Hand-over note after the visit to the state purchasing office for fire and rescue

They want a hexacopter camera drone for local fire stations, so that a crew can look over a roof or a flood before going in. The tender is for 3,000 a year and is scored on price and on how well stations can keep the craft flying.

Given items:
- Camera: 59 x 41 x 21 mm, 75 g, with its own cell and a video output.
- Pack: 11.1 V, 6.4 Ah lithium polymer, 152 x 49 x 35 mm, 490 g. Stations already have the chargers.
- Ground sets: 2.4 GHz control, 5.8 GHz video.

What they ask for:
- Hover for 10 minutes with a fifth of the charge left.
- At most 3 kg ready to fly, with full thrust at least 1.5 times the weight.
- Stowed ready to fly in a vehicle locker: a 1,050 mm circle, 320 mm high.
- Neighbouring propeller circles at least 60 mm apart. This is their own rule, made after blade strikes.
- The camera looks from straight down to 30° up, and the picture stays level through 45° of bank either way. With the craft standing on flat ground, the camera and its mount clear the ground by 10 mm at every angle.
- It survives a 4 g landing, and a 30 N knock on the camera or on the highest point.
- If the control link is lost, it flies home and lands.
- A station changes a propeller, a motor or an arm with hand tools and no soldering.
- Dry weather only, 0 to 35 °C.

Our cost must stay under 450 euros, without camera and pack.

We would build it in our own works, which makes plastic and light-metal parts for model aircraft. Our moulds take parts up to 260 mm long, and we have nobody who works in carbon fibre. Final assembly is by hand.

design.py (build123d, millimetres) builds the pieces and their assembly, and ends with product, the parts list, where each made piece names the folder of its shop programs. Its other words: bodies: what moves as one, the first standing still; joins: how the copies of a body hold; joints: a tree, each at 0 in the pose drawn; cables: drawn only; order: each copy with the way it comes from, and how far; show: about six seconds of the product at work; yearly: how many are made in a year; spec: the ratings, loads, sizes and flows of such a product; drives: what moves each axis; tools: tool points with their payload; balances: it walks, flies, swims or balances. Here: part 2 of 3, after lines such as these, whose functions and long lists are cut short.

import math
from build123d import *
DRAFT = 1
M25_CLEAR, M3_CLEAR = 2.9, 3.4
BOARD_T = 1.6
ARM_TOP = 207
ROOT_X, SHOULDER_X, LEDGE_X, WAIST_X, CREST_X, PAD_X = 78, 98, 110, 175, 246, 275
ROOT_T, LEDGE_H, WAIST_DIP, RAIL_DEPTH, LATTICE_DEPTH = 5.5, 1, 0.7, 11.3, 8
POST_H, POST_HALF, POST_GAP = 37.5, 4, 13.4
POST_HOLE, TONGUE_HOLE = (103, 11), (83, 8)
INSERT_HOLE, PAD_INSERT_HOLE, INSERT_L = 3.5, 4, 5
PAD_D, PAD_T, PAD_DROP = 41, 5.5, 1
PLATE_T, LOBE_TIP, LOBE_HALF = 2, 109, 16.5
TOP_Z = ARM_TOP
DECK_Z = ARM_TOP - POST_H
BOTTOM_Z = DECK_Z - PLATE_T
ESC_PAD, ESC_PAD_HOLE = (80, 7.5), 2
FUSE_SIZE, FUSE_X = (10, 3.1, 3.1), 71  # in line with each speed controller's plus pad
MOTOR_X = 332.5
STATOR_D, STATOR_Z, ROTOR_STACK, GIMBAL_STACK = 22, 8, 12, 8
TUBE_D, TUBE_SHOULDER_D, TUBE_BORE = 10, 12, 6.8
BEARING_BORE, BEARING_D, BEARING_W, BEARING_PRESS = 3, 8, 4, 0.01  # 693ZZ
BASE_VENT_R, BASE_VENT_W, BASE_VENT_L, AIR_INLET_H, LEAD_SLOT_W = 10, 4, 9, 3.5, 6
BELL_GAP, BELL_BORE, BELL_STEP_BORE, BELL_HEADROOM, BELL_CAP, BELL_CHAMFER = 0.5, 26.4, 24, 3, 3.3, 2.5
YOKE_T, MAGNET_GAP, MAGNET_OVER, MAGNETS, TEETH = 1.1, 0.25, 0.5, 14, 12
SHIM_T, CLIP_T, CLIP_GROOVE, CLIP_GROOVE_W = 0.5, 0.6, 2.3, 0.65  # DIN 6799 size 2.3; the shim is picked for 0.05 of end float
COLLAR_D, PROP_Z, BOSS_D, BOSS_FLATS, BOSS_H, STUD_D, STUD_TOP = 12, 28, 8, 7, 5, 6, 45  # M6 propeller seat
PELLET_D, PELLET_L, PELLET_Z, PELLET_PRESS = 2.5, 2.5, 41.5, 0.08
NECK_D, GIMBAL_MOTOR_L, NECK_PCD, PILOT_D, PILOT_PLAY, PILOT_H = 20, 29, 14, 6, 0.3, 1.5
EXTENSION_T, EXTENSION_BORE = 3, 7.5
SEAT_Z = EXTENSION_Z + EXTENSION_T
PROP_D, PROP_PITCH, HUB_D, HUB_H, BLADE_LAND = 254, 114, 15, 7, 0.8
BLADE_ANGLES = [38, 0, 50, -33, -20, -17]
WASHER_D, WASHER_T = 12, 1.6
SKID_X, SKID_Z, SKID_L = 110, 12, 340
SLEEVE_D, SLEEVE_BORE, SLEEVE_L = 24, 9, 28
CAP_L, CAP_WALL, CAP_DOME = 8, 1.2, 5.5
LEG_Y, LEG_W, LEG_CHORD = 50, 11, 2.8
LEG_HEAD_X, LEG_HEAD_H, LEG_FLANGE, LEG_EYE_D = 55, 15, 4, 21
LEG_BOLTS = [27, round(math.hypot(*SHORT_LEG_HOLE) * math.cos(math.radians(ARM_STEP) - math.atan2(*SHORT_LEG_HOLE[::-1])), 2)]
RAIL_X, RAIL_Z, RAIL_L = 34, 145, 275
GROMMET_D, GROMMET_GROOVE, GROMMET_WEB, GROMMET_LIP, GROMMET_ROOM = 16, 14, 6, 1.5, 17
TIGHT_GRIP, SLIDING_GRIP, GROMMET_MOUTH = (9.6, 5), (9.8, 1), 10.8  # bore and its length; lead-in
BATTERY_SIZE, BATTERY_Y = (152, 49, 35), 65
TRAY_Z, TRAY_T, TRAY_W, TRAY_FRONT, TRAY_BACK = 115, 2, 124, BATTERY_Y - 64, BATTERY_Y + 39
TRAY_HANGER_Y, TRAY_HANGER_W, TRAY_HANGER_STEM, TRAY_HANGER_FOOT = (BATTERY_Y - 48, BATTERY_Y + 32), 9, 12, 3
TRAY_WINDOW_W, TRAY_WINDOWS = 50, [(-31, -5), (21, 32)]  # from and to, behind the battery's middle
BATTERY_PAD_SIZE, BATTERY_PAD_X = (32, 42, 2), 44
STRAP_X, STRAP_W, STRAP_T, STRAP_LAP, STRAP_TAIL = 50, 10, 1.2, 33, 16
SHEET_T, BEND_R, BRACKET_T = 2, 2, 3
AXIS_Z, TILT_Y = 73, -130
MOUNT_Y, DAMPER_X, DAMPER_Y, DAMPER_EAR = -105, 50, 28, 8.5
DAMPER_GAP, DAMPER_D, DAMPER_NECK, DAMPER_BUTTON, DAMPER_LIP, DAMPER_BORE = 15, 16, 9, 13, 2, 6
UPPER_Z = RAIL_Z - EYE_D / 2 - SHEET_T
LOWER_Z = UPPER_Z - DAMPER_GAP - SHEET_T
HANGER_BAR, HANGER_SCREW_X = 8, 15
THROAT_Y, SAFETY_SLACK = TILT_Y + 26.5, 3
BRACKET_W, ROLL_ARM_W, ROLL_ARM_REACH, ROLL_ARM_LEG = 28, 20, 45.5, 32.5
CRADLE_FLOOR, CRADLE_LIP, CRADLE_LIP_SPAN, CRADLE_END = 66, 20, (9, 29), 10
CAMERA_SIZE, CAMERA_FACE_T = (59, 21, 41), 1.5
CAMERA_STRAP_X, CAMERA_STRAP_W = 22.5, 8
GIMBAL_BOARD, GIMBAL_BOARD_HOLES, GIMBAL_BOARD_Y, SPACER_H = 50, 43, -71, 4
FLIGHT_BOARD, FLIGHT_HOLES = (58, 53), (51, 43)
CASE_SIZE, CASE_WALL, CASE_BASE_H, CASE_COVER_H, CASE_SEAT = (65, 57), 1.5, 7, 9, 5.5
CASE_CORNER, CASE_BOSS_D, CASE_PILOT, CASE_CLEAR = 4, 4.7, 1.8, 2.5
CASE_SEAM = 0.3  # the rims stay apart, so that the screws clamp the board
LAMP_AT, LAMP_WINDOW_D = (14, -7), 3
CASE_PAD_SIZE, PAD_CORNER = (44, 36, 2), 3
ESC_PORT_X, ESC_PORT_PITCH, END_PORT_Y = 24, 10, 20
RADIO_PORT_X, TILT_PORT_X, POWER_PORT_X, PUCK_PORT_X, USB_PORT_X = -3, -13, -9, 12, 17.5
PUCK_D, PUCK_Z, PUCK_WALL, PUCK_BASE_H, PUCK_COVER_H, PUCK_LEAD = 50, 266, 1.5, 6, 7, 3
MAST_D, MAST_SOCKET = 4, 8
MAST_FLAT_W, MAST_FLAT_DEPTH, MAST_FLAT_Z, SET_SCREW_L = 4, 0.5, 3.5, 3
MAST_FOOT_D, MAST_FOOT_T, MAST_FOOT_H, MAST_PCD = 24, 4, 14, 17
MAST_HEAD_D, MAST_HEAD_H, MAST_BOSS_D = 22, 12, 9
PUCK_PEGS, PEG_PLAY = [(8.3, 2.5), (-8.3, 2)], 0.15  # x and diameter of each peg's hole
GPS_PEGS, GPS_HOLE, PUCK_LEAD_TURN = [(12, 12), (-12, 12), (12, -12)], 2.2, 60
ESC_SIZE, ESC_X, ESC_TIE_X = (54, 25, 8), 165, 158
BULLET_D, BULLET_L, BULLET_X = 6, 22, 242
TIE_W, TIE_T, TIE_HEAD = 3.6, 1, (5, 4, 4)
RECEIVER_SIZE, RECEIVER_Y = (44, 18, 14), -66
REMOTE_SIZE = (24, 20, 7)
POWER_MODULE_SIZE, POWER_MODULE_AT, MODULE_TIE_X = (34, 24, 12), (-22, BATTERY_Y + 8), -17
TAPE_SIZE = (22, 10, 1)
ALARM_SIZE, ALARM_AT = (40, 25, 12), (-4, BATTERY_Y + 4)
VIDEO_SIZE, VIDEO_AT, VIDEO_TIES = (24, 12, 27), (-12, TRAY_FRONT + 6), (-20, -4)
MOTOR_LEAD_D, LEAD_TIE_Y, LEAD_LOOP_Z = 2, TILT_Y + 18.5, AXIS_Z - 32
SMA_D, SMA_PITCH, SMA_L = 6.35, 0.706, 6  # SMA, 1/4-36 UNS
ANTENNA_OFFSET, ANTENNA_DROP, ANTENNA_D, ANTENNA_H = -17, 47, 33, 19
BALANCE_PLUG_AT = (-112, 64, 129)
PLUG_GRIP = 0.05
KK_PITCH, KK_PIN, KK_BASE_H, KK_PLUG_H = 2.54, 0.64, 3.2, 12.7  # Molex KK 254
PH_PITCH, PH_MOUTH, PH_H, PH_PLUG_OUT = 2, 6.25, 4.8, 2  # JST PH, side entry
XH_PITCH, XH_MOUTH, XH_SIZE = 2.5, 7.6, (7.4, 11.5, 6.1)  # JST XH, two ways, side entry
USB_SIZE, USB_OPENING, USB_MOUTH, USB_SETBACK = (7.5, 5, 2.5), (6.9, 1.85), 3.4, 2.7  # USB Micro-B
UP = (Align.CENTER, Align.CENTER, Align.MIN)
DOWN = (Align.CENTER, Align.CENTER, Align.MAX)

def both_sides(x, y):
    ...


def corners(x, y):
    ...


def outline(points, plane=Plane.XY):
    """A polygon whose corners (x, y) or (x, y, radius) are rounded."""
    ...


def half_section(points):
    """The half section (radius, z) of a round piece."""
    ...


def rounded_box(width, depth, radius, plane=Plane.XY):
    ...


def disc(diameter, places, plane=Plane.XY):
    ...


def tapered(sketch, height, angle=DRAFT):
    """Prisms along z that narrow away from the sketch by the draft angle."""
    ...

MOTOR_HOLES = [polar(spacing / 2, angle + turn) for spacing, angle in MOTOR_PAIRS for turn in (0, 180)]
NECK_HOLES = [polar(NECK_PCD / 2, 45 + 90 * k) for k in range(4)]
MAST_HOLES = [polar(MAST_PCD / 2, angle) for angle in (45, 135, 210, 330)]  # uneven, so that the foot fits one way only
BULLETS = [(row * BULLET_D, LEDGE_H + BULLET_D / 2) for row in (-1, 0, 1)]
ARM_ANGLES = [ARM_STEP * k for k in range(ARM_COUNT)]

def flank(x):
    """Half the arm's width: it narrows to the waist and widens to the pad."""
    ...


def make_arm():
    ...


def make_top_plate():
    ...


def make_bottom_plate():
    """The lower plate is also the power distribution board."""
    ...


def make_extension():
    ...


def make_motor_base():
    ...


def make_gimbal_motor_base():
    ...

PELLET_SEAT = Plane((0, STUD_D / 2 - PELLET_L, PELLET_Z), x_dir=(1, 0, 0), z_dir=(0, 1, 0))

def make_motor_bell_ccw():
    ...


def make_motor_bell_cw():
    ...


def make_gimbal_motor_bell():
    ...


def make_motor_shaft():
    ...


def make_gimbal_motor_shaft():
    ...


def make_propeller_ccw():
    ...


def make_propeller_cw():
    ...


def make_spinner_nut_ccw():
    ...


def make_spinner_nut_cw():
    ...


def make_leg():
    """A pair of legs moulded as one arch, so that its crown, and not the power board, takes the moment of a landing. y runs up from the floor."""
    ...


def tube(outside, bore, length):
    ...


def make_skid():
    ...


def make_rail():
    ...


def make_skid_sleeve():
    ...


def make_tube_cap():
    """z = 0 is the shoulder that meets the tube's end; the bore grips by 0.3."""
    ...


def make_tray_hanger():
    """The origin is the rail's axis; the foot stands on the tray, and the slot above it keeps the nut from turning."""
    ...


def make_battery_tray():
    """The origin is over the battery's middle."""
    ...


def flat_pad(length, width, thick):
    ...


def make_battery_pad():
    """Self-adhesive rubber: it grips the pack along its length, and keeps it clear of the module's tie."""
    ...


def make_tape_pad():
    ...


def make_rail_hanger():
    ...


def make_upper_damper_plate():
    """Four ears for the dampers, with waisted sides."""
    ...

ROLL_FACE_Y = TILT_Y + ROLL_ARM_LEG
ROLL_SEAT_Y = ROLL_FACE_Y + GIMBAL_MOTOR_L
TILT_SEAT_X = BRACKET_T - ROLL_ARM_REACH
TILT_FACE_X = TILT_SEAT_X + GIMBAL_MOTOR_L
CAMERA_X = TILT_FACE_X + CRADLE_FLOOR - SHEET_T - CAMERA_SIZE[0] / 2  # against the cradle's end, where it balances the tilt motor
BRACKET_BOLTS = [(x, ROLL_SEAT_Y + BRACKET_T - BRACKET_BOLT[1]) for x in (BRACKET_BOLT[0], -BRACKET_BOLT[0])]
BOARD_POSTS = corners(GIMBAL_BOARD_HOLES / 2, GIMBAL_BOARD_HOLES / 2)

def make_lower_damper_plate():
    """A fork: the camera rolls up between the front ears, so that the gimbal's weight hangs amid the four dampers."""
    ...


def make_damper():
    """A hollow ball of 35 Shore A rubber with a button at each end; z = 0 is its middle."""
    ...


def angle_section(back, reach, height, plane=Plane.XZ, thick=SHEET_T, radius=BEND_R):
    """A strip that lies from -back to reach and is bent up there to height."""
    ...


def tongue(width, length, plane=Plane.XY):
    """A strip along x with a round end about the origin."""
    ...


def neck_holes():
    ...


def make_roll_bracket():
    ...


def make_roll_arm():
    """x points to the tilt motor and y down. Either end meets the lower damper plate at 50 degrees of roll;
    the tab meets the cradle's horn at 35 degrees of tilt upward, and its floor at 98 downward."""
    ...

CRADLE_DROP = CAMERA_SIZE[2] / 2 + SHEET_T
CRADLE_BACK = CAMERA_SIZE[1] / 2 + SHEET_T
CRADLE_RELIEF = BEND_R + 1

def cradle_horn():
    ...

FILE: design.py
def make_cradle():
    """The cheek lies on the tilt motor's neck; x points down to the floor that carries the camera, y to the rear."""
    width, (lip_from, lip_to) = CAMERA_SIZE[1], CRADLE_LIP_SPAN
    with BuildPart() as cradle:
        extrude(angle_section(width, CRADLE_DROP, CRADLE_FLOOR / 2), width, both=True)
        extrude(tongue(width, CRADLE_DROP), CRADLE_FLOOR, mode=Mode.INTERSECT)
        extrude(cradle_horn(), SHEET_T)
        extrude(neck_holes(), SHEET_T, mode=Mode.SUBTRACT)
        # The floor's far end is turned up as a stop for the camera
        end = Plane((CRADLE_DROP, 0, CRADLE_FLOOR / 2), x_dir=(0, 0, 1), z_dir=(0, -1, 0))
        extrude(angle_section(0, CRADLE_FLOOR / 2, CRADLE_END, end), width / 2, both=True)
        # Rear lip between two bend reliefs
        with Locations((CRADLE_DROP, width / 2, lip_from - SHEET_T)):
            Box(3 * SHEET_T, 2 * CRADLE_RELIEF, lip_to - lip_from + 2 * SHEET_T, align=UP, mode=Mode.SUBTRACT)
        lip = Plane((CRADLE_DROP, 0, lip_from), x_dir=(0, 1, 0), z_dir=(0, 0, 1))
        extrude(angle_section(0, CRADLE_BACK, CRADLE_LIP, lip), lip_to - lip_from)
    return cradle.part


def make_gimbal_board():
    with BuildPart() as board:
        extrude(rounded_box(GIMBAL_BOARD, GIMBAL_BOARD, 2), BOARD_T)
        extrude(disc(M25_CLEAR, BOARD_POSTS), BOARD_T, mode=Mode.SUBTRACT)
    return board.part


# ---------------------------------------------------------------- flight controller and puck

CASE_POSTS = corners(FLIGHT_HOLES[0] / 2, FLIGHT_HOLES[1] / 2)
# Sockets on the flight board: x, y, turn. One for each arm in the arms' order, then receiver and gimbal.
NARROW_PORTS = [(side * ESC_PORT_X, row * ESC_PORT_PITCH, 90 * side) for side, row in ((1, 0), (1, 1), (-1, 1), (-1, 0), (-1, -1), (1, -1))] \
    + [(RADIO_PORT_X, -END_PORT_Y, 0), (TILT_PORT_X, -END_PORT_Y, 0)]
POWER_PORT = (POWER_PORT_X, END_PORT_Y, 180)
PUCK_PORT = (PUCK_PORT_X, PH_MOUTH - FLIGHT_BOARD[1] / 2, 0)
FLIGHT_USB_PORT = (USB_PORT_X, FLIGHT_BOARD[1] / 2 - USB_SETBACK, 180)


def make_flight_board():
    with BuildPart() as board:
        extrude(rounded_box(*FLIGHT_BOARD, 2), BOARD_T)
        extrude(disc(CASE_CLEAR, CASE_POSTS), BOARD_T, mode=Mode.SUBTRACT)
    return board.part


def case_shell(height):
    """Half of the controller's case, open at z = 0; a negative height gives the lower half."""
    way = math.copysign(1, height)
    with BuildPart() as shell:
        add(tapered(rounded_box(*CASE_SIZE, CASE_CORNER), height, 2 * DRAFT))
        fillet(shell.edges().group_by(Axis.Z)[-1 if way > 0 else 0], 1.2)
        add(tapered(rounded_box(CASE_SIZE[0] - 2 * CASE_WALL, CASE_SIZE[1] - 2 * CASE_WALL, CASE_CORNER - CASE_WALL), height - way * CASE_WALL, 2 * DRAFT), mode=Mode.SUBTRACT)
    return shell.part


def root_edges(part, z):
    """The inside corners round a shell's floor at that height."""
    return [edge for edge in part.edges() if abs(edge.bounding_box().min.Z - z) < 0.01 and edge.bounding_box().size.Z < 0.01]


def make_controller_base():
    floor = Plane.XY.offset(-CASE_BASE_H)
    with BuildPart() as base:
        add(case_shell(-CASE_BASE_H))
        add(tapered(disc(7.4, CASE_POSTS, floor.offset(CASE_WALL)), CASE_SEAT - CASE_WALL, 2 * DRAFT))
        fillet(root_edges(base.part, CASE_WALL - CASE_BASE_H), CASE_WALL / 3)
        add(tapered(disc(4.8, CASE_POSTS, floor), CASE_SEAT - CASE_WALL), mode=Mode.SUBTRACT)
        extrude(disc(CASE_CLEAR, CASE_POSTS, floor), CASE_SEAT, mode=Mode.SUBTRACT)
    return base.part


def cover_windows():
    """The four openings that the plugs go through, and one over the status lamp."""
    with BuildSketch(Plane.XY.offset(CASE_COVER_H - CASE_WALL)) as windows:
        with Locations((ESC_PORT_X, 0), (-ESC_PORT_X, 0)):
            RectangleRounded(8, 3 * ESC_PORT_PITCH, 1)
        with Locations(POWER_PORT[:2]):
            RectangleRounded(18, 8, 1)
        with Locations(((RADIO_PORT_X + TILT_PORT_X) / 2, -END_PORT_Y)):
            RectangleRounded(2 * (RADIO_PORT_X - TILT_PORT_X), 8, 1)
        with Locations(LAMP_AT):
            Circle(LAMP_WINDOW_D / 2)
    return windows.sketch


def make_controller_cover():
    board_top, ceiling = CASE_SEAT + BOARD_T - CASE_BASE_H - CASE_SEAM, CASE_COVER_H - CASE_WALL
    with BuildPart() as cover:
        add(case_shell(CASE_COVER_H))
        add(tapered(disc(CASE_BOSS_D, CASE_POSTS, Plane.XY.offset(ceiling)), board_top - ceiling))
        fillet(root_edges(cover.part, ceiling), CASE_WALL / 3)
        add(tapered(disc(CASE_PILOT, CASE_POSTS, Plane.XY.offset(board_top)), ceiling - board_top, 0.6), mode=Mode.SUBTRACT)
        add(tapered(cover_windows(), CASE_WALL, 2 * DRAFT), mode=Mode.SUBTRACT)
        # Notches in the rim for the puck's plug and for USB
        for x, side, half, high in ((PUCK_PORT_X, 1, 7.5, PH_H + 0.4), (USB_PORT_X, -1, USB_SIZE[0] / 2 + 0.5, USB_SIZE[2] + 0.4)):
            notch = [(x - half - 0.3, -0.5), (x + half + 0.3, -0.5), (x + half, high, 0.8), (x - half, high, 0.8)]
            extrude(outline(notch, Plane.XZ.offset(side * (CASE_SIZE[1] - CASE_WALL) / 2)), CASE_WALL, both=True, mode=Mode.SUBTRACT)
    return cover.part


PUCK_BOWL = [(0, -PUCK_BASE_H), (PUCK_D / 2 - 1, -PUCK_BASE_H, 3.5), (PUCK_D / 2, 0)]


def make_puck_base():
    """z = 0 is the seam; a spigot locates the cover, and the lead leaves by a notch.
    Two unlike pegs clock it on the mast's head, and three set the compass square to it."""
    inner = PUCK_D / 2 - PUCK_WALL
    with BuildPart() as base:
        revolve(half_section([*PUCK_BOWL, (inner - 0.1, 0), (inner - 0.2, 1.2), (inner - 1.1, 1.2),
                              (inner - 1.4, PUCK_WALL - PUCK_BASE_H, 2), (0, PUCK_WALL - PUCK_BASE_H)]), Axis.Z)
        notch = [(-PUCK_LEAD / 2 - 0.3, 2), (-PUCK_LEAD / 2 - 0.1, -PUCK_LEAD - 0.2, 1), (PUCK_LEAD / 2 + 0.1, -PUCK_LEAD - 0.2, 1), (PUCK_LEAD / 2 + 0.3, 2)]
        extrude(outline(notch, Plane.YZ).rotate(Axis.Z, PUCK_LEAD_TURN), -PUCK_D, mode=Mode.SUBTRACT)
        for x, hole in PUCK_PEGS:
            add(tapered(disc(hole - PEG_PLAY, [(x, 0)], Plane.XY.offset(-PUCK_BASE_H)), -SHEET_T, 3 * DRAFT))
        add(tapered(disc(GPS_HOLE - PEG_PLAY, GPS_PEGS, Plane.XY.offset(PUCK_WALL - PUCK_BASE_H)), BOARD_T + 1, 3 * DRAFT))
    return base.part


def make_puck_cover():
    rim, inner = PUCK_D / 2, PUCK_D / 2 - PUCK_WALL
    with BuildPart() as cover:
        revolve(half_section([(0, PUCK_COVER_H), (8, PUCK_COVER_H, 40), (rim - 0.5, PUCK_COVER_H - 2.5, 3.5), (rim, 0), (inner, 0),
                              (inner - 0.1, PUCK_COVER_H - 2.4 - PUCK_WALL, 1.8), (8, PUCK_COVER_H - PUCK_WALL, 40), (0, PUCK_COVER_H - PUCK_WALL)]), Axis.Z)
    return cover.part


MAST_Z = TOP_Z + PLATE_T + MAST_FOOT_H - MAST_SOCKET
MAST_L = PUCK_Z - MAST_HEAD_H + MAST_SOCKET - MAST_Z
MAST_BORE = MAST_D + 0.1
MAST_FLATS = [MAST_FLAT_Z, MAST_L - MAST_FLAT_Z]


def make_mast():
    """The set screws of foot and head bear on two flats in one plane, which keep the compass in line with the frame."""
    with BuildPart() as mast:
        Cylinder(MAST_D / 2, MAST_L, align=UP)
        with Locations(*[(MAST_D / 2, 0, z) for z in MAST_FLATS]):
            Box(2 * MAST_FLAT_DEPTH, MAST_D, MAST_FLAT_W, mode=Mode.SUBTRACT)
    return mast.part


def mast_fitting_outside(diameter, flange, height):
    """Half section of a flange with a socket for the mast, from the socket's mouth to the flange's face."""
    boss = MAST_BOSS_D / 2
    return [(boss - 0.4, height), (boss, height - 0.4), (boss, flange + 1.5), (boss + 1.5, flange), (diameter / 2 - 0.4, flange), (diameter / 2, flange - 0.4), (diameter / 2, 0)]


def mast_fitting(diameter, flange, height):
    socket = [(0, 0), (0, height - MAST_SOCKET), (MAST_BORE / 2, height - MAST_SOCKET), (MAST_BORE / 2, height - 0.3), (MAST_BORE / 2 + 0.3, height)]
    with BuildPart() as fitting:
        revolve(half_section(mast_fitting_outside(diameter, flange, height) + socket), Axis.Z)
        extrude(disc(2.5, [(0, height - MAST_SOCKET + MAST_FLAT_Z)], Plane.YZ), MAST_BOSS_D, mode=Mode.SUBTRACT)  # M2.5
    return fitting.part


def make_mast_foot():
    with BuildPart() as foot:
        add(mast_fitting(MAST_FOOT_D, MAST_FOOT_T, MAST_FOOT_H))
        extrude(disc(2.5, MAST_HOLES), MAST_FOOT_T, mode=Mode.SUBTRACT)  # M2.5
    return foot.part


def make_mast_head():
    with BuildPart() as head:
        add(mast_fitting(MAST_HEAD_D, SHEET_T, MAST_HEAD_H))
        for x, hole in PUCK_PEGS:
            extrude(disc(hole, [(x, 0)]), SHEET_T, mode=Mode.SUBTRACT)
    return head.part


def make_controller_pad():
    return flat_pad(*CASE_PAD_SIZE)  # double-sided foam tape


# ---------------------------------------------------------------- standard parts and bought units

def screw(diameter, length, head, key=None, point=0.3):
    """head: half section above the bearing face. Without a hexagon key it has a cross recess."""
    top, shank = head[-1][1], diameter / 2
    with BuildPart() as piece:
        revolve(half_section([(0, -length), (max(shank - point, 0.2), -length), (shank, point - length), (shank, 0), *head, (0, top)]), Axis.Z)
        with BuildSketch(Plane.XY.offset(top)):
            if key:
                RegularPolygon(key / 2, 6, major_radius=False)
            else:
                Rectangle(diameter, 0.6)
                Rectangle(0.6, diameter)
        extrude(amount=-0.55 * top, mode=Mode.SUBTRACT)
    return piece.part


BUTTON_HEAD_M3 = [(2.85, 0), (2.85, 0.25), (2.6, 0.66), (1.3, 1.65)]  # ISO 7380


def make_frame_screw():
    return screw(2.5, 5, [(2.25, 0), (2.25, 2.25), (2.05, 2.5)], 2)  # ISO 4762


def make_motor_screw():
    return screw(3, 8, BUTTON_HEAD_M3, 2)


def make_set_screw():
    """ISO 4026, M2.5."""
    with BuildPart() as piece:
        Cylinder(1.25, SET_SCREW_L, align=DOWN)
        chamfer(piece.edges().sort_by(Axis.Z)[0], 0.3)
        with BuildSketch():
            RegularPolygon(0.65, 6, major_radius=False)
        extrude(amount=-1.2, mode=Mode.SUBTRACT)
    return piece.part


def make_leg_bolt():
    return screw(3, 12, BUTTON_HEAD_M3, 2)


def make_gear_bolt():
    return screw(3, 10, BUTTON_HEAD_M3, 2)


def make_gimbal_screw():
    return screw(3, 6, BUTTON_HEAD_M3, 2)


def make_board_screw():
    return screw(2.5, 12, [(2.5, 0), (2.5, 0.94), (1.45, 2.1)])  # ISO 7045


def make_case_screw():
    return screw(2.2, 9.5, [(2.1, 0), (2.1, 1.06), (1.4, 1.83)], point=1.76)


def lock_nut(diameter, flats, body, height):
    """ISO 10511."""
    with BuildPart() as nut:
        with BuildSketch():
            RegularPolygon(flats / 2, 6, major_radius=False)
        extrude(amount=body)
        with Locations((0, 0, body)):
            Cone(0.47 * flats, 0.4 * flats, height - body, align=UP)
        Cylinder(diameter / 2, height, align=UP, mode=Mode.SUBTRACT)
    return nut.part


def make_lock_nut():
    return lock_nut(3, 5.5, 2.4, 4)


def make_board_nut():
    return lock_nut(2.5, 5, 2, 2.75)


def heat_set_insert(hole, thread):
    with BuildPart() as piece:
        Cylinder(hole / 2, INSERT_L, align=DOWN)
        Cylinder(thread / 2, INSERT_L, align=DOWN, mode=Mode.SUBTRACT)
    return piece.part


def make_insert():
    return heat_set_insert(INSERT_HOLE, 2.5)


def make_pad_insert():
    return heat_set_insert(PAD_INSERT_HOLE, 3)


def make_lock_pellet():
    """Nylon that fills the stud's thread up to its crests: the nut forms its way through it, and can't shake loose."""
    with BuildPart() as pellet:
        extrude(disc(PELLET_D + PELLET_PRESS, [(0, 0)], PELLET_SEAT), STUD_D)
        Cylinder(STUD_D / 2, STUD_TOP, align=UP, mode=Mode.INTERSECT)
    return pellet.part


def make_propeller_washer():
    return tube(WASHER_D, 6.4, WASHER_T)  # ISO 7089 M6


def make_shim():
    return tube(4.8, BEARING_BORE + 0.1, SHIM_T)


def make_board_spacer():
    return tube(5, 2.7, SPACER_H)


def make_e_clip():
    with BuildPart() as clip:
        add(tube(6, CLIP_GROOVE, CLIP_T))
        Box(4, 1.9, CLIP_T, align=(Align.MIN, Align.CENTER, Align.MIN), mode=Mode.SUBTRACT)
    return clip.part


def make_bearing_inner_ring():
    """Its ends are stepped for the shields."""
    with BuildPart() as ring:
        add(tube(4.2, BEARING_BORE, BEARING_W))
        with Locations((0, 0, 0.52)):
            add(tube(4.8, BEARING_BORE, BEARING_W - 2 * 0.52))
    return ring.part


def make_bearing_outer_ring():
    shield = [(3.3, 0.3), (2.12, 0.3), (2.12, 0.5), (2.42, 0.5)]
    with BuildPart() as ring:
        revolve(half_section([(BEARING_D / 2, 0), (BEARING_D / 2, BEARING_W), (3.3, BEARING_W), *[(r, BEARING_W - z) for r, z in shield], *reversed(shield), (3.3, 0)]), Axis.Z)
    return ring.part


LEAD_OUT_X, LEAD_OUT_Z = -10, 2.8


def stator(stack):
    """Twelve wound teeth; the sleeved lead ends hang in the base's notch."""
    with BuildPart() as core:
        with BuildSketch(Plane.XY.offset(STATOR_Z)):
            Circle(STATOR_D / 2)
            Circle(STATOR_D / 2 - 0.8, mode=Mode.SUBTRACT)
            with PolarLocations(STATOR_D / 2, TEETH, 180 / TEETH):
                Rectangle(3, 1.4, mode=Mode.SUBTRACT)
            with PolarLocations(8.2, TEETH):
                Rectangle(4.6, 1.6)
            Circle(TUBE_SHOULDER_D / 2 + 0.3)
            Circle(TUBE_D / 2, mode=Mode.SUBTRACT)
        extrude(amount=stack)
        coil = loft([rounded_box(width, stack + 3.6, 1.4, Plane((radius, 0, STATOR_Z + stack / 2), x_dir=(0, 1, 0), z_dir=(1, 0, 0)))
                     for radius, width in ((6.6, 3.2), (9.8, 4.6))], ruled=True, mode=Mode.PRIVATE)
        with PolarLocations(0, TEETH):
            add(coil)
        with Locations((LEAD_OUT_X + 1, 0, LEAD_OUT_Z - 1.2)):
            Box(2, LEAD_SLOT_W - 1.4, STATOR_Z - LEAD_OUT_Z, align=UP)
    return core.part


def make_stator():
    return stator(ROTOR_STACK)


def make_gimbal_stator():
    return stator(GIMBAL_STACK)


def magnet_ring(stack):
    """A steel yoke with fourteen magnets; it is 0.04 under the bell's bore for glue."""
    yoke = BELL_BORE / 2 - 0.02
    with BuildPart() as ring:
        with BuildSketch(Plane.XY.offset(STATOR_Z - MAGNET_OVER)):
            Circle(yoke)
            Circle(STATOR_D / 2 + MAGNET_GAP, mode=Mode.SUBTRACT)
            with PolarLocations(yoke - YOKE_T - 1, MAGNETS):
                Rectangle(2, 1, mode=Mode.SUBTRACT)
        extrude(amount=stack + 2 * MAGNET_OVER)
    return ring.part


def make_magnet_rotor():
    return magnet_ring(ROTOR_STACK)


def make_gimbal_magnet_rotor():
    return magnet_ring(GIMBAL_STACK)


def rubber_grommet(bore, length):
    """The bore grips over that length, and opens in a cone to each end."""
    web, end = GROMMET_WEB / 2, GROMMET_WEB / 2 + GROMMET_LIP
    half = [(GROMMET_GROOVE / 2, web), (GROMMET_D / 2, web), (GROMMET_D / 2, end, 1), (GROMMET_MOUTH / 2, end), (bore / 2, length / 2)]
    with BuildPart() as piece:
        revolve(half_section(half + [(p[0], -p[1], *p[2:]) for p in reversed(half)]), Axis.Z)
    return piece.part


def make_grommet():
    return rubber_grommet(*TIGHT_GRIP)


def make_hanger_grommet():
    """It grips by a narrow bead: four hold the tray or the gimbal against about 65 N, and slide under a hand's push."""
    return rubber_grommet(*SLIDING_GRIP)


def block(size, radius):
    with BuildPart() as unit:
        Box(*size, align=UP)
        fillet(unit.edges(), radius)
    return unit.part


def make_speed_controller():
    """A board in shrink sleeve, which shows its heat spreader and capacitor."""
    length, width, height = ESC_SIZE
    with BuildPart() as unit:
        add(block((length, width, height - 1), 1.5))
        with Locations((6, 0, 1)):
            add(block((length - 22, width - 4, height - 1), 1))
        with Locations((7 - length / 2, 0, height / 2 + 0.5)):
            Cylinder(height / 2, width - 5, rotation=(90, 0, 0))
    return unit.part


def make_branch_fuse():
    return block(FUSE_SIZE, 0.3)


def make_bullet_plug():
    with BuildPart() as plug:
        Cylinder(BULLET_D / 2, BULLET_L)
        chamfer(plug.edges().filter_by(GeomType.CIRCLE), 1.2)
    return plug.part


def band(inside, thick, width):
    """A strap drawn round the outline inside, which lies in the YZ plane."""
    with BuildPart() as strap:
        with BuildSketch(Plane.YZ):
            add(outline(inside))
            offset(amount=thick)
            add(outline(inside), mode=Mode.SUBTRACT)
        extrude(amount=width / 2, both=True)
    return strap.part


def cable_tie(half, head):
    with BuildPart() as tie:
        add(band(half + [(-p[0], *p[1:]) for p in reversed(half) if p[0]], TIE_T, TIE_W))
        with Locations((0, *head)):
            Box(*TIE_HEAD)
    return tie.part


def make_controller_tie():
    side = flank(ESC_TIE_X - TIE_W / 2)
    return cable_tie([(side, -RAIL_DEPTH - ESC_SIZE[2], 1), (side, 0.15 - WAIST_DIP)], (side + 2.4, -RAIL_DEPTH))


def make_plug_tie():
    side = flank(BULLET_X + TIE_W / 2)
    return cable_tie([(side, -RAIL_DEPTH), (side, LEDGE_H), (BULLET_D + 1, LEDGE_H + BULLET_D, BULLET_D / 2)], (side + 2.4, -RAIL_DEPTH / 2))


def make_mast_tie():
    return cable_tie([(MAST_D / 2, -MAST_D / 2, 1.9), (MAST_D / 2, MAST_D / 2 + PUCK_LEAD + 0.4, 1.5)], (MAST_D / 2 + 2.4, 1.5))


def make_module_tie():
    """Round the power module and the tray's middle bar; z = 0 is the tray's top."""
    bar, top = (TRAY_WINDOWS[1][0] - TRAY_WINDOWS[0][1]) / 2, POWER_MODULE_SIZE[2] + TAPE_SIZE[2]
    return cable_tie([(bar, -TRAY_T), (bar, 0), (POWER_MODULE_SIZE[1] / 2, top)], (0, top + 2.4))


def make_transmitter_tie():
    """Round the transmitter and the tray's front edge; z = 0 is the tray's underside."""
    _, depth, height = VIDEO_SIZE
    return cable_tie([(depth / 2, -height - TAPE_SIZE[2], 1), (depth / 2, TRAY_T)], (0, TRAY_T + 2.4))


def make_safety_tie():
    """A slack loop through a damper and round both plates' ears; it comes taut before a button can pull out. The origin is the damper's middle."""
    top, inner, outer = DAMPER_GAP / 2 + SHEET_T + DAMPER_LIP, DAMPER_BORE / 2 - 0.7, DAMPER_EAR + 1.5
    with BuildPart() as tie:
        add(band([(inner, top), (outer, top, 3), (outer, -top - SAFETY_SLACK, 3), (inner, -top - SAFETY_SLACK, 2)], TIE_T, TIE_W))
        with Locations((0, outer + 2.4, 0)):
            Box(*TIE_HEAD)
    return tie.part


def make_lead_tie():
    """Round the roll arm's leg and the tilt motor's lead."""
    side, edge = BRACKET_T / 2, ROLL_ARM_W / 2
    lead = side + MOTOR_LEAD_D
    with BuildPart() as tie:
        add(band([(-side, -edge), (side, -edge), (lead, -1), (lead, 1), (side, edge), (-side, edge)], TIE_T, TIE_W))
        with Locations((0, -side - 2.4, 0)):
            Box(*TIE_HEAD)
    return tie.part


def make_battery():
    return block(BATTERY_SIZE, 3)


def make_battery_strap():
    half, top = BATTERY_SIZE[1] / 2, BATTERY_SIZE[2] + BATTERY_PAD_SIZE[2] + TRAY_T
    with BuildPart() as strap:
        add(band([(half, 0, 3), (half, top), (-half, top), (-half, 0, 3)], STRAP_T, STRAP_W))
        extrude(outline([(half + 0.6, STRAP_LAP), (half + 0.6, -STRAP_TAIL), (half + 2 * STRAP_T, -STRAP_TAIL), (half + 2 * STRAP_T, STRAP_LAP)], Plane.YZ), STRAP_W / 2, both=True)
    return strap.part


def make_camera_strap():
    """Its ends lap over the camera's top and back."""
    half, top = CAMERA_SIZE[1] / 2, CAMERA_SIZE[2] / 2
    lap = [(2 - half, top + TIE_T / 2), (2 - half, top + 2 * TIE_T), (half + 2 * TIE_T, top + 2 * TIE_T, 4), (half + 2 * TIE_T, 1 - CRADLE_DROP),
           (half + TIE_T / 2, 1 - CRADLE_DROP), (half + TIE_T / 2, top + TIE_T / 2, 2.5)]
    with BuildPart() as strap:
        add(band([(half, -CRADLE_DROP), (half, top, 2), (-half, top), (-half, -CRADLE_DROP)], TIE_T, CAMERA_STRAP_W))
        extrude(outline(lap, Plane.YZ), CAMERA_STRAP_W / 2, both=True)
    return strap.part


CAMERA_FRONT = Plane.XZ.offset(CAMERA_SIZE[1] / 2 - CAMERA_FACE_T)
LENS_AT, LENS_BLOCK, DISPLAY_AT, DISPLAY_SIZE = (17.5, 8), 22.5, (-17, 7), (14, 18)


def make_camera_body():
    width, depth, height = CAMERA_SIZE
    with BuildPart() as body:
        extrude(rounded_box(width, height, 3, CAMERA_FRONT), CAMERA_FACE_T - depth)
        fillet(body.edges().group_by(Axis.Y)[-1], 2.2)
        with BuildSketch(CAMERA_FRONT), Locations(LENS_AT):
            RectangleRounded(LENS_BLOCK, LENS_BLOCK, 4)
        extrude(amount=6)
        extrude(disc(20, [LENS_AT], CAMERA_FRONT), 9.5)
        extrude(disc(15, [LENS_AT], CAMERA_FRONT.offset(7.5)), 2, mode=Mode.SUBTRACT)
        with Locations(CAMERA_FRONT.from_local_coords((*LENS_AT, 0.3))):
            Sphere(9)
        extrude(disc(11, [(DISPLAY_AT[0], 1)], Plane.XY.offset(height / 2)), 0.8)  # shutter button
        with BuildSketch(Plane.YZ.offset(-width / 2)), Locations((1, -10)):  # seam round the side button
            Circle(4)
            Circle(3.4, mode=Mode.SUBTRACT)
        extrude(amount=0.5, mode=Mode.SUBTRACT)
        with BuildSketch(Plane.YZ.offset(width / 2)), Locations((0, 2)):  # seam round the sockets' cover
            RectangleRounded(12, 26, 2)
            RectangleRounded(11, 25, 1.5, mode=Mode.SUBTRACT)
        extrude(amount=-0.5, mode=Mode.SUBTRACT)
    return body.part


def camera_display_face():
    with BuildSketch(CAMERA_FRONT) as display, Locations(DISPLAY_AT):
        RectangleRounded(*DISPLAY_SIZE, 1)
    return display.sketch


def make_camera_face():
    with BuildPart() as face:
        with BuildSketch(CAMERA_FRONT):
            RectangleRounded(CAMERA_SIZE[0], CAMERA_SIZE[2], 3)
            with Locations(LENS_AT):
                RectangleRounded(LENS_BLOCK, LENS_BLOCK, 4, mode=Mode.SUBTRACT)
        extrude(amount=CAMERA_FACE_T)
        extrude(camera_display_face(), CAMERA_FACE_T, mode=Mode.SUBTRACT)
        for diameter, places in ((12, [(DISPLAY_AT[0], -11)]), (5, [(-6, -8), (-6, -14.5)])):  # mode button and lamps
            extrude(disc(diameter, places, CAMERA_FRONT), CAMERA_FACE_T + 0.6)
    return face.part


def make_camera_display():
    with BuildPart() as display:
        extrude(camera_display_face(), CAMERA_FACE_T - 0.3)
    return display.part


def make_gimbal_sensor():
    with BuildPart() as sensor:
        Box(20, 14, BOARD_T, align=UP)
        Box(4, 4, BOARD_T + 1, align=UP)
        with Locations((-7.5, 0, 0)):
            Box(4, 7, BOARD_T + 2.4, align=UP)
    return sensor.part


def make_gps_module():
    with BuildPart() as module:
        extrude(rounded_box(30, 30, 4), BOARD_T)
        extrude(rounded_box(22, 22, 2), BOARD_T + 4)  # patch antenna
        with Locations((-7, -13, 0)):
            Box(8, 4, BOARD_T + 2.9, align=UP)
        extrude(disc(GPS_HOLE, GPS_PEGS), BOARD_T, mode=Mode.SUBTRACT)
    return module.part


def make_receiver():
    return block(RECEIVER_SIZE, 1.5)


def make_remote_receiver():
    return block(REMOTE_SIZE, 1.2)


def make_cell_alarm():
    return block(ALARM_SIZE, 1.5)


def make_balance_plug():
    return block((12, 13, 6), 0.6)


def xt90(plane, less=0):
    """The keyed outline of an XT90 plug."""
    wide, high = 10.5 - less, 5.1 - less
    return outline([(-wide, -high), (wide - 3, -high), (wide, 3 - high), (wide, high - 3), (wide - 3, high), (-wide, high)], plane)


XT90_SOCKET, XT90_DEPTH, XT90_GRIP, XT90_PITCH = 16, 10, 20, 11
XT90_MOUTH = Plane((-POWER_MODULE_SIZE[0] / 2 - XT90_SOCKET, 0, POWER_MODULE_SIZE[2] / 2), x_dir=(0, -1, 0), z_dir=(-1, 0, 0))


def make_power_module():
    with BuildPart() as module:
        add(block(POWER_MODULE_SIZE, 0.8))
        extrude(xt90(XT90_MOUTH), -XT90_SOCKET - 1)
        extrude(xt90(XT90_MOUTH, 0.9), -XT90_DEPTH, mode=Mode.SUBTRACT)
    return module.part


def make_battery_plug():
    with BuildPart() as plug:
        extrude(xt90(Plane.XY), XT90_GRIP)
        extrude(xt90(Plane.XY, 0.9 - PLUG_GRIP / 2), -XT90_DEPTH)
    return plug.part


def make_video_transmitter():
    with BuildPart() as unit:
        add(block(VIDEO_SIZE, 1))
        with Locations((0, -VIDEO_SIZE[1] / 2, VIDEO_SIZE[2] / 2)), GridLocations(3.5, 0, 5, 1):  # cooling fins
            Box(1.8, 4, VIDEO_SIZE[2] - 6, mode=Mode.SUBTRACT)
        Cylinder(SMA_D / 2, SMA_L, align=DOWN)
    return unit.part


def make_video_antenna():
    rim = ANTENNA_D / 2
    with BuildPart() as antenna:
        with BuildSketch(Plane.XY.offset(-1)):
            RegularPolygon(4, 6, major_radius=False)
        extrude(amount=-9)
        Cylinder(SMA_D / 2, SMA_L, align=DOWN, mode=Mode.SUBTRACT)
        with BuildLine(Plane.XZ) as stalk:
            first = TangentArc((0, -10), (ANTENNA_OFFSET * 0.4, -10 - (ANTENNA_DROP - 10) * 0.4), tangent=(0, -1))
            TangentArc(first @ 1, (ANTENNA_OFFSET, -ANTENNA_DROP), tangent=first % 1)
        sweep(disc(5.5, [(0, 0)], Plane.XY.offset(-10)), stalk.line)
        cap = revolve(half_section([(0, 0.5), (4, 0.5), (6, -2), (rim + 0.5, -3, 2), (rim - 4, -ANTENNA_H, 3), (0, -ANTENNA_H)]), Axis.Z, mode=Mode.PRIVATE)
        with Locations((ANTENNA_OFFSET, 0, -ANTENNA_DROP)):
            add(cap)
    return antenna.part


def header_pins(ways, less=0):
    with BuildSketch() as pins, GridLocations(KK_PITCH, 0, ways, 1):
        Rectangle(KK_PIN - less, KK_PIN - less)
    return pins.sketch


def header(ways):
    """The wall behind the pins keys the plug."""
    with BuildPart() as socket:
        Box(KK_PITCH * ways, 5.8, KK_BASE_H, align=UP)
        with Locations((0, -2.5, 0)):
            Box(KK_PITCH * (ways - 1), 0.8, 11.5, align=UP)
        extrude(header_pins(ways), 10.7)
    return socket.part


def header_plug(ways):
    with BuildPart() as plug:
        with Locations((0, 0.3, KK_BASE_H)):
            Box(KK_PITCH * ways + 0.4, 4.8, KK_PLUG_H, align=UP)
        extrude(header_pins(ways, PLUG_GRIP), 11, mode=Mode.SUBTRACT)
    return plug.part


def side_socket(ways):
    with BuildPart() as socket:
        with Locations((0, 3.8 - PH_MOUTH, PH_H / 2)):
            Box(PH_PITCH * ways + 1.9, 7.6, PH_H)
        add(side_plug(ways, 0), mode=Mode.SUBTRACT)
    return socket.part


def side_plug(ways, grip=PLUG_GRIP):
    with BuildPart() as plug:
        with Locations((0, 2.5 - PH_MOUTH, PH_H / 2)):
            Box(PH_PITCH * ways + 0.7 + grip, 5, PH_H - 1.4 + grip)
            Box(1.6, 5, PH_H / 2, align=UP)  # key
        with Locations((0, -PH_MOUTH - PH_PLUG_OUT / 2, PH_H / 2)):
            Box(PH_PITCH * ways + 1.8, PH_PLUG_OUT, PH_H - 0.3)
    return plug.part


def make_narrow_header():
    return header(3)


def make_wide_header():
    return header(6)


def make_narrow_plug():
    return header_plug(3)


def make_wide_plug():
    return header_plug(6)


def make_motor_socket():
    return side_socket(3)


def make_sensor_socket():
    return side_socket(4)


def make_motor_plug():
    return side_plug(3)


def make_sensor_plug():
    return side_plug(4)


def make_command_socket():
    return side_socket(5)


def make_command_plug():
    return side_plug(5)


def make_puck_socket():
    return side_socket(6)


def make_puck_plug():
    return side_plug(6)


def supply_plug(grip):
    width, _, height = XH_SIZE
    with BuildPart() as plug:
        with Locations((0, 2.5 - XH_MOUTH, height / 2)):
            Box(width - 1.6 + grip, 5, height - 1.8 + grip)
            with GridLocations(XH_PITCH + 1, 0, 2, 1):  # keys
                Box(0.8, 5, height / 2, align=UP)
        with Locations((0, -XH_MOUTH - PH_PLUG_OUT / 2, height / 2)):
            Box(width, PH_PLUG_OUT, height - 0.4)
    return plug.part


def make_supply_plug():
    return supply_plug(PLUG_GRIP)


def make_supply_socket():
    with BuildPart() as socket:
        with Locations((0, XH_SIZE[1] / 2 - XH_MOUTH)):
            Box(*XH_SIZE, align=UP)
        add(supply_plug(0), mode=Mode.SUBTRACT)
    return socket.part

def make_usb_socket():
    (width, depth, height), mouth = USB_SIZE, Plane((0, -USB_MOUTH, USB_SIZE[2] / 2), x_dir=(1, 0, 0), z_dir=(0, -1, 0))
    wide, high = USB_OPENING[0] / 2, USB_OPENING[1] / 2
    with BuildPart() as socket:
        extrude(rounded_box(width, height, 0.5, mouth), -depth)
        extrude(outline([(wide, high), (-wide, high), (-wide, -0.2), (0.75 - wide, -high), (wide - 0.75, -high), (wide, -0.2)], mouth), 1.5 - depth, mode=Mode.SUBTRACT)
        with BuildSketch(mouth.offset(-0.8)), Locations((0, 0.35)):  # tongue
            Rectangle(5, 0.6)
        extrude(amount=1.5 - depth)
    return socket.part


# ---------------------------------------------------------------- places

LEFT, RIGHT, FORE, AFT, UPWARD, DOWNWARD = (-1, 0, 0), (1, 0, 0), (0, -1, 0), (0, 1, 0), (0, 0, 1), (0, 0, -1)
FLIP = Rot(180, 0, 0)


def at(origin, z_dir, x_dir=RIGHT):
    return Plane(origin, x_dir=x_dir, z_dir=z_dir).location


ARMS = [Rot(0, 0, angle) * Pos(0, 0, ARM_TOP) for angle in ARM_ANGLES]
EXTENSIONS = [arm * Pos(PAD_X, 0, -PAD_DROP) for arm in ARMS]
ROTOR_SEATS = [Rot(0, 0, angle) * Pos(MOTOR_X, 0, SEAT_Z) for angle in ARM_ANGLES]
ROTORS = [Pos(seat.position) * Rot(0, 0, turn) for seat, turn in zip(ROTOR_SEATS, BLADE_ANGLES)]
GIMBAL_SEATS = [at((0, ROLL_SEAT_Y, AXIS_Z), FORE, DOWNWARD), at((TILT_SEAT_X, TILT_Y, AXIS_Z), RIGHT, FORE)]
MOTORS = [(seat, ROTOR_STACK) for seat in ROTOR_SEATS] + [(seat, GIMBAL_STACK) for seat in GIMBAL_SEATS]
BEARINGS = [seat * Pos(0, 0, z) for seat, stack in MOTORS for z in (0, STATOR_Z + stack - BEARING_W)]
TOP_INSERTS = [arm * Pos(x, y) for arm in ARMS for x, y in both_sides(*POST_HOLE) + both_sides(*TONGUE_HOLE)]
POST_INSERTS = [arm * Pos(x, y, -POST_H) * FLIP for arm in ARMS for x, y in both_sides(*POST_HOLE)]

LEG_BOLT_PLACES = [(side * x, y) for y in (-LEG_Y, LEG_Y) for side in (1, -1) for x in LEG_BOLTS]
TRAY_BOLT_PLACES = [(side * RAIL_X, y) for y in TRAY_HANGER_Y for side in (1, -1)]
HANGER_YS = [MOUNT_Y - DAMPER_Y, MOUNT_Y + DAMPER_Y]
GROMMETS = [(side * x, y, z) for y in (-LEG_Y, LEG_Y) for x, z in ((RAIL_X, RAIL_Z), (SKID_X, SKID_Z)) for side in (1, -1)]
HANGER_GROMMETS = [(side * RAIL_X, y, RAIL_Z) for y in (*TRAY_HANGER_Y, *HANGER_YS) for side in (1, -1)]
RAIL_FRONT = HANGER_YS[0] - GROMMET_WEB / 2 - GROMMET_LIP - CAP_L  # the gimbal stands against the front caps
TUBE_ENDS = [at((side * x, y, z), way) for x, z, front, length in ((SKID_X, SKID_Z, -SKID_L / 2, SKID_L), (RAIL_X, RAIL_Z, RAIL_FRONT, RAIL_L))
             for side in (1, -1) for y, way in ((front, FORE), (front + length, AFT))]

BATTERY_TOP = TRAY_Z - BATTERY_PAD_SIZE[2]
BATTERY_Z = BATTERY_TOP - BATTERY_SIZE[2]
POWER_MODULE = Pos(*POWER_MODULE_AT, TRAY_Z + TRAY_T + TAPE_SIZE[2])
VIDEO = Pos(*VIDEO_AT, TRAY_Z - TAPE_SIZE[2] - VIDEO_SIZE[2])
TAPES = [POWER_MODULE * Pos(x, 0, -TAPE_SIZE[2]) * Rot(0, 0, 90) for x in (-11, 0, 11)] + [VIDEO * Pos(0, 0, VIDEO_SIZE[2])]
DAMPERS = [Pos(x, MOUNT_Y + y, UPPER_Z - DAMPER_GAP / 2) for x, y in corners(DAMPER_X, DAMPER_Y)]
SAFETY_TIES = [place * Rot(0, 0, turn) for place, turn in zip(DAMPERS, (-90, 90, 180, -90))]
BALANCE_PLUG = Pos(*BALANCE_PLUG_AT) * Rot(0, 50, 0)
CAMERA = Pos(CAMERA_X, TILT_Y, AXIS_Z)
SENSOR = at((TILT_FACE_X + sum(CRADLE_LIP_SPAN) / 2, TILT_Y + CRADLE_BACK, AXIS_Z - CRADLE_DROP + CRADLE_LIP - 8), AFT)
GIMBAL_BOARD_Z = LOWER_Z + SHEET_T + SPACER_H
SOCKET_ROW = GIMBAL_BOARD / 2 - PH_MOUTH
# Sockets on the gimbal board: x, y, turn. Only the two motors share a kind of plug, and the supply's is of another series.
MOTOR_PORTS = [(-12.5, SOCKET_ROW, 180), (-SOCKET_ROW, 7, -90)]  # roll, tilt
SENSOR_PORT, COMMAND_PORT = (-SOCKET_ROW, -6, -90), (9.5, SOCKET_ROW, 180)
SUPPLY_PORT, GIMBAL_USB_PORT = (-3, GIMBAL_BOARD / 2 - XH_MOUTH, 180), (GIMBAL_BOARD / 2 - USB_SETBACK, 12, 90)
CASE_Z = DECK_Z + CASE_PAD_SIZE[2]
*MOTOR_SOCKETS, SENSOR_SOCKET, COMMAND_SOCKET, SUPPLY_SOCKET, GIMBAL_USB = (
    Pos(x, GIMBAL_BOARD_Y + y, GIMBAL_BOARD_Z + BOARD_T) * Rot(0, 0, turn) for x, y, turn in (*MOTOR_PORTS, SENSOR_PORT, COMMAND_PORT, SUPPLY_PORT, GIMBAL_USB_PORT))
*NARROW_HEADERS, WIDE_HEADER, PUCK_SOCKET, FLIGHT_USB = (
    Pos(x, y, CASE_Z + CASE_SEAT + BOARD_T) * Rot(0, 0, turn) for x, y, turn in (*NARROW_PORTS, POWER_PORT, PUCK_PORT, FLIGHT_USB_PORT))
PUCK = Pos(0, 0, PUCK_Z + PUCK_BASE_H)
PUCK_NOTCH = PUCK * Rot(0, 0, PUCK_LEAD_TURN)
MAST_TIE_Z = 240

if __name__ == "__main__":
    arm, insert, frame_screw, extension = make_arm(), make_insert(), make_frame_screw(), make_extension()
    base, shaft, wound, magnets = make_motor_base(), make_motor_shaft(), make_stator(), make_magnet_rotor()
    bell_ccw, bell_cw, spinner_ccw, spinner_cw = make_motor_bell_ccw(), make_motor_bell_cw(), make_spinner_nut_ccw(), make_spinner_nut_cw()
    gimbal_base, gimbal_bell, gimbal_shaft = make_gimbal_motor_base(), make_gimbal_motor_bell(), make_gimbal_motor_shaft()
    gimbal_wound, gimbal_magnets = make_gimbal_stator(), make_gimbal_magnet_rotor()
    outer_ring, inner_ring, shim, clip = make_bearing_outer_ring(), make_bearing_inner_ring(), make_shim(), make_e_clip()
    prop_ccw, prop_cw, washer, leg_bolt = make_propeller_ccw(), make_propeller_cw(), make_propeller_washer(), make_leg_bolt()
    motor_screw, pad_insert, gear_bolt, gimbal_screw, nut = make_motor_screw(), make_pad_insert(), make_gear_bolt(), make_gimbal_screw(), make_lock_nut()
    esc, esc_tie, bullet, plug_tie, fuse = make_speed_controller(), make_controller_tie(), make_bullet_plug(), make_plug_tie(), make_branch_fuse()
    leg, skid, rail, sleeve, cap, grommet = make_leg(), make_skid(), make_rail(), make_skid_sleeve(), make_tube_cap(), make_grommet()
    tray_hanger, strap, rail_hanger, damper = make_tray_hanger(), make_battery_strap(), make_rail_hanger(), make_damper()
    spacer, board_screw, board_nut, case_screw = make_board_spacer(), make_board_screw(), make_board_nut(), make_case_screw()
    narrow_header, narrow_plug, motor_socket, motor_plug = make_narrow_header(), make_narrow_plug(), make_motor_socket(), make_motor_plug()
    pellet, hanger_grommet, battery_pad, tape = make_lock_pellet(), make_hanger_grommet(), make_battery_pad(), make_tape_pad()
    transmitter_tie, safety_tie, usb_socket, set_screw = make_transmitter_tie(), make_safety_tie(), make_usb_socket(), make_set_screw()

    assembly = Compound(children=[
        Pos(0, 0, BOTTOM_Z) * make_bottom_plate(),  # Bottom plate-1
        Pos(0, 0, TOP_Z) * make_top_plate(),  # Top plate-1
        *[place * arm for place in ARMS],  # Arm
        *[place * insert for place in TOP_INSERTS + POST_INSERTS],  # Insert
        *[place * Pos(0, 0, PLATE_T) * frame_screw for place in TOP_INSERTS + POST_INSERTS],  # Frame screw
        *[place * extension for place in EXTENSIONS],  # Extension
        *[place * Pos(x, y) * pad_insert for place in EXTENSIONS for x, y in MOTOR_HOLES],  # Pad insert
        *[place * Pos(x, y, EXTENSION_T) * motor_screw for place in EXTENSIONS for x, y in MOTOR_HOLES],  # Motor screw

        *[place * base for place in ROTOR_SEATS],  # Motor base
        *[place * wound for place in ROTOR_SEATS],  # Stator
        *[place * Pos(x, y, -EXTENSION_T) * FLIP * motor_screw for place in ROTOR_SEATS for x, y in MOTOR_HOLES],  # Motor screw
        *[place * bell_ccw for place in ROTORS[::2]],  # Motor bell CCW
        *[place * bell_cw for place in ROTORS[1::2]],  # Motor bell CW
        *[place * pellet for place in ROTORS],  # Lock pellet
        *[place * magnets for place in ROTORS],  # Magnet rotor
        *[place * shaft for place in ROTORS],  # Motor shaft
        *[place * outer_ring for place in BEARINGS],  # Bearing outer ring
        *[place * inner_ring for place in BEARINGS],  # Bearing inner ring
        *[place * Pos(0, 0, -SHIM_T) * shim for place, _ in MOTORS],  # Shim
        *[place * Pos(0, 0, -SHIM_T - CLIP_T) * clip for place, _ in MOTORS],  # E-clip
        *[place * Pos(0, 0, PROP_Z) * prop_ccw for place in ROTORS[::2]],  # Propeller CCW
        *[place * Pos(0, 0, PROP_Z) * prop_cw for place in ROTORS[1::2]],  # Propeller CW
        *[place * Pos(0, 0, PROP_Z + HUB_H) * washer for place in ROTORS],  # Propeller washer
        *[place * Pos(0, 0, PROP_Z + HUB_H + WASHER_T) * spinner_ccw for place in ROTORS[::2]],  # Spinner nut CCW
        *[place * Pos(0, 0, PROP_Z + HUB_H + WASHER_T) * spinner_cw for place in ROTORS[1::2]],  # Spinner nut CW

        *[place * Pos(ESC_X, 0, -RAIL_DEPTH) * FLIP * esc for place in ARMS],  # Speed controller
        *[place * Pos(FUSE_X, ESC_PAD[1], -POST_H) * fuse for place in ARMS],  # Branch fuse
        *[place * Pos(ESC_TIE_X, 0, 0) * esc_tie for place in ARMS],  # Controller tie
        *[place * Pos(BULLET_X, y, z) * Rot(0, 90, 0) * bullet for place in ARMS for y, z in BULLETS],  # Bullet plug
        *[place * Pos(BULLET_X, 0, 0) * plug_tie for place in ARMS],  # Plug tie

        *[at((0, y, 0), FORE) * leg for y in (-LEG_Y, LEG_Y)],  # Leg
        *[Pos(x, y, DECK_Z) * leg_bolt for x, y in LEG_BOLT_PLACES],  # Leg bolt
        *[Pos(x, y, BOTTOM_Z - LEG_FLANGE) * FLIP * Rot(0, 0, 90) * nut for x, y in LEG_BOLT_PLACES],  # Lock nut
        *[at((x, -SKID_L / 2, SKID_Z), AFT) * skid for x in (SKID_X, -SKID_X)],  # Skid
        *[place * Pos(0, 0, -CAP_L - SLEEVE_L) * sleeve for place in TUBE_ENDS[:4]],  # Skid sleeve
        *[at((x, RAIL_FRONT, RAIL_Z), AFT) * rail for x in (RAIL_X, -RAIL_X)],  # Rail
        *[place * cap for place in TUBE_ENDS],  # Tube cap
        *[at(place, AFT) * grommet for place in GROMMETS],  # Grommet
        *[at(place, AFT) * hanger_grommet for place in HANGER_GROMMETS],  # Hanger grommet

        Pos(0, BATTERY_Y, TRAY_Z) * make_battery_tray(),  # Battery tray-1
        *[at((x, y, RAIL_Z), FORE) * tray_hanger for x, y in TRAY_BOLT_PLACES],  # Tray hanger
        *[Pos(x, y, TRAY_Z) * FLIP * gear_bolt for x, y in TRAY_BOLT_PLACES],  # Gear bolt
        *[Pos(x, y, TRAY_Z + TRAY_T + TRAY_HANGER_FOOT) * Rot(0, 0, 90) * nut for x, y in TRAY_BOLT_PLACES],  # Lock nut
        *[Pos(x, BATTERY_Y, BATTERY_TOP) * battery_pad for x in (BATTERY_PAD_X, -BATTERY_PAD_X)],  # Battery pad
        *[place * tape for place in TAPES],  # Tape pad
        Pos(0, BATTERY_Y, BATTERY_Z) * make_battery(),  # Battery-1
        *[Pos(x, BATTERY_Y, BATTERY_Z) * strap for x in (STRAP_X, -STRAP_X)],  # Battery strap
        POWER_MODULE * make_power_module(),  # Power module-1
        Pos(MODULE_TIE_X, POWER_MODULE_AT[1], TRAY_Z + TRAY_T) * make_module_tie(),  # Module tie-1
        POWER_MODULE * XT90_MOUTH.location * make_battery_plug(),  # Battery plug-1
        Pos(*ALARM_AT, BATTERY_Z - ALARM_SIZE[2]) * make_cell_alarm(),  # Cell alarm-1
        BALANCE_PLUG * Pos(0, 0, -3) * make_balance_plug(),  # Balance plug-1
        VIDEO * make_video_transmitter(),  # Video transmitter-1
        VIDEO * make_video_antenna(),  # Video antenna-1
        *[Pos(x, VIDEO_AT[1], TRAY_Z) * transmitter_tie for x in VIDEO_TIES],  # Transmitter tie

        *[at((0, y + GROMMET_WEB / 2, RAIL_Z), FORE) * rail_hanger for y in HANGER_YS],  # Rail hanger
        Pos(0, MOUNT_Y, UPPER_Z) * make_upper_damper_plate(),  # Upper damper plate-1
        *[Pos(x, MOUNT_Y + y, UPPER_Z) * FLIP * motor_screw for x, y in corners(HANGER_SCREW_X, DAMPER_Y)],  # Motor screw
        *[place * damper for place in DAMPERS],  # Damper
        *[place * safety_tie for place in SAFETY_TIES[:2] + SAFETY_TIES[3:]],  # Safety tie
        SAFETY_TIES[2] * safety_tie,  # White safety tie-1
        Pos(0, MOUNT_Y, LOWER_Z) * make_lower_damper_plate(),  # Lower damper plate-1
        at((0, ROLL_SEAT_Y + BRACKET_T, AXIS_Z), FORE, UPWARD) * make_roll_bracket(),  # Roll bracket-1
        *[Pos(x, y, LOWER_Z + SHEET_T) * gear_bolt for x, y in BRACKET_BOLTS],  # Gear bolt
        *[Pos(x, y, LOWER_Z - BRACKET_T) * FLIP * nut for x, y in BRACKET_BOLTS],  # Lock nut
        *[place * gimbal_base for place in GIMBAL_SEATS],  # Gimbal motor base
        *[place * gimbal_wound for place in GIMBAL_SEATS],  # Gimbal stator
        *[place * gimbal_bell for place in GIMBAL_SEATS],  # Gimbal motor bell
        *[place * gimbal_magnets for place in GIMBAL_SEATS],  # Gimbal magnet rotor
        *[place * gimbal_shaft for place in GIMBAL_SEATS],  # Gimbal motor shaft
        *[place * Pos(x, y, -BRACKET_T) * FLIP * motor_screw for place in GIMBAL_SEATS for x, y in MOTOR_HOLES],  # Motor screw
        *[GIMBAL_SEATS[0] * Pos(x, y, GIMBAL_MOTOR_L + BRACKET_T) * motor_screw for x, y in NECK_HOLES],  # Motor screw
        *[GIMBAL_SEATS[1] * Pos(x, y, GIMBAL_MOTOR_L + SHEET_T) * gimbal_screw for x, y in NECK_HOLES],  # Gimbal screw
        at((0, ROLL_FACE_Y, AXIS_Z), FORE, LEFT) * make_roll_arm(),  # Roll arm-1
        at((TILT_SEAT_X - BRACKET_T / 2, LEAD_TIE_Y, AXIS_Z), UPWARD, FORE) * make_lead_tie(),  # Lead tie-1
        at((TILT_FACE_X, TILT_Y, AXIS_Z), RIGHT, DOWNWARD) * make_cradle(),  # Cradle-1
        CAMERA * make_camera_body(),  # Camera body-1
        CAMERA * make_camera_face(),  # Camera face-1
        CAMERA * make_camera_display(),  # Camera display-1
        Pos(CAMERA_STRAP_X, TILT_Y, AXIS_Z) * make_camera_strap(),  # Camera strap-1
        SENSOR * make_gimbal_sensor(),  # Gimbal sensor-1
        Pos(0, GIMBAL_BOARD_Y, GIMBAL_BOARD_Z) * make_gimbal_board(),  # Gimbal board-1
        *[Pos(x, GIMBAL_BOARD_Y + y, LOWER_Z + SHEET_T) * spacer for x, y in BOARD_POSTS],  # Board spacer
        *[Pos(x, GIMBAL_BOARD_Y + y, GIMBAL_BOARD_Z + BOARD_T) * board_screw for x, y in BOARD_POSTS],  # Board screw
        *[Pos(x, GIMBAL_BOARD_Y + y, LOWER_Z) * FLIP * board_nut for x, y in BOARD_POSTS],  # Board nut
        *[place * motor_socket for place in MOTOR_SOCKETS],  # Motor socket
        *[place * motor_plug for place in MOTOR_SOCKETS],  # Motor plug
        SENSOR_SOCKET * make_sensor_socket(),  # Sensor socket-1
        SENSOR_SOCKET * make_sensor_plug(),  # Sensor plug-1
        COMMAND_SOCKET * make_command_socket(),  # Command socket-1
        COMMAND_SOCKET * make_command_plug(),  # Command plug-1
        SUPPLY_SOCKET * make_supply_socket(),  # Supply socket-1
        SUPPLY_SOCKET * make_supply_plug(),  # Supply plug-1
        *[place * usb_socket for place in (GIMBAL_USB, FLIGHT_USB)],  # USB socket

        Pos(0, 0, DECK_Z) * make_controller_pad(),  # Controller pad-1
        Pos(0, 0, CASE_Z + CASE_BASE_H) * make_controller_base(),  # Controller base-1
        Pos(0, 0, CASE_Z + CASE_SEAT) * make_flight_board(),  # Flight board-1
        Pos(0, 0, CASE_Z + CASE_BASE_H + CASE_SEAM) * make_controller_cover(),  # Controller cover-1
        *[Pos(x, y, CASE_Z + CASE_SEAT - CASE_WALL) * FLIP * case_screw for x, y in CASE_POSTS],  # Case screw
        *[place * narrow_header for place in NARROW_HEADERS],  # Narrow header
        *[place * narrow_plug for place in NARROW_HEADERS],  # Narrow plug
        WIDE_HEADER * make_wide_header(),  # Wide header-1
        WIDE_HEADER * make_wide_plug(),  # Wide plug-1
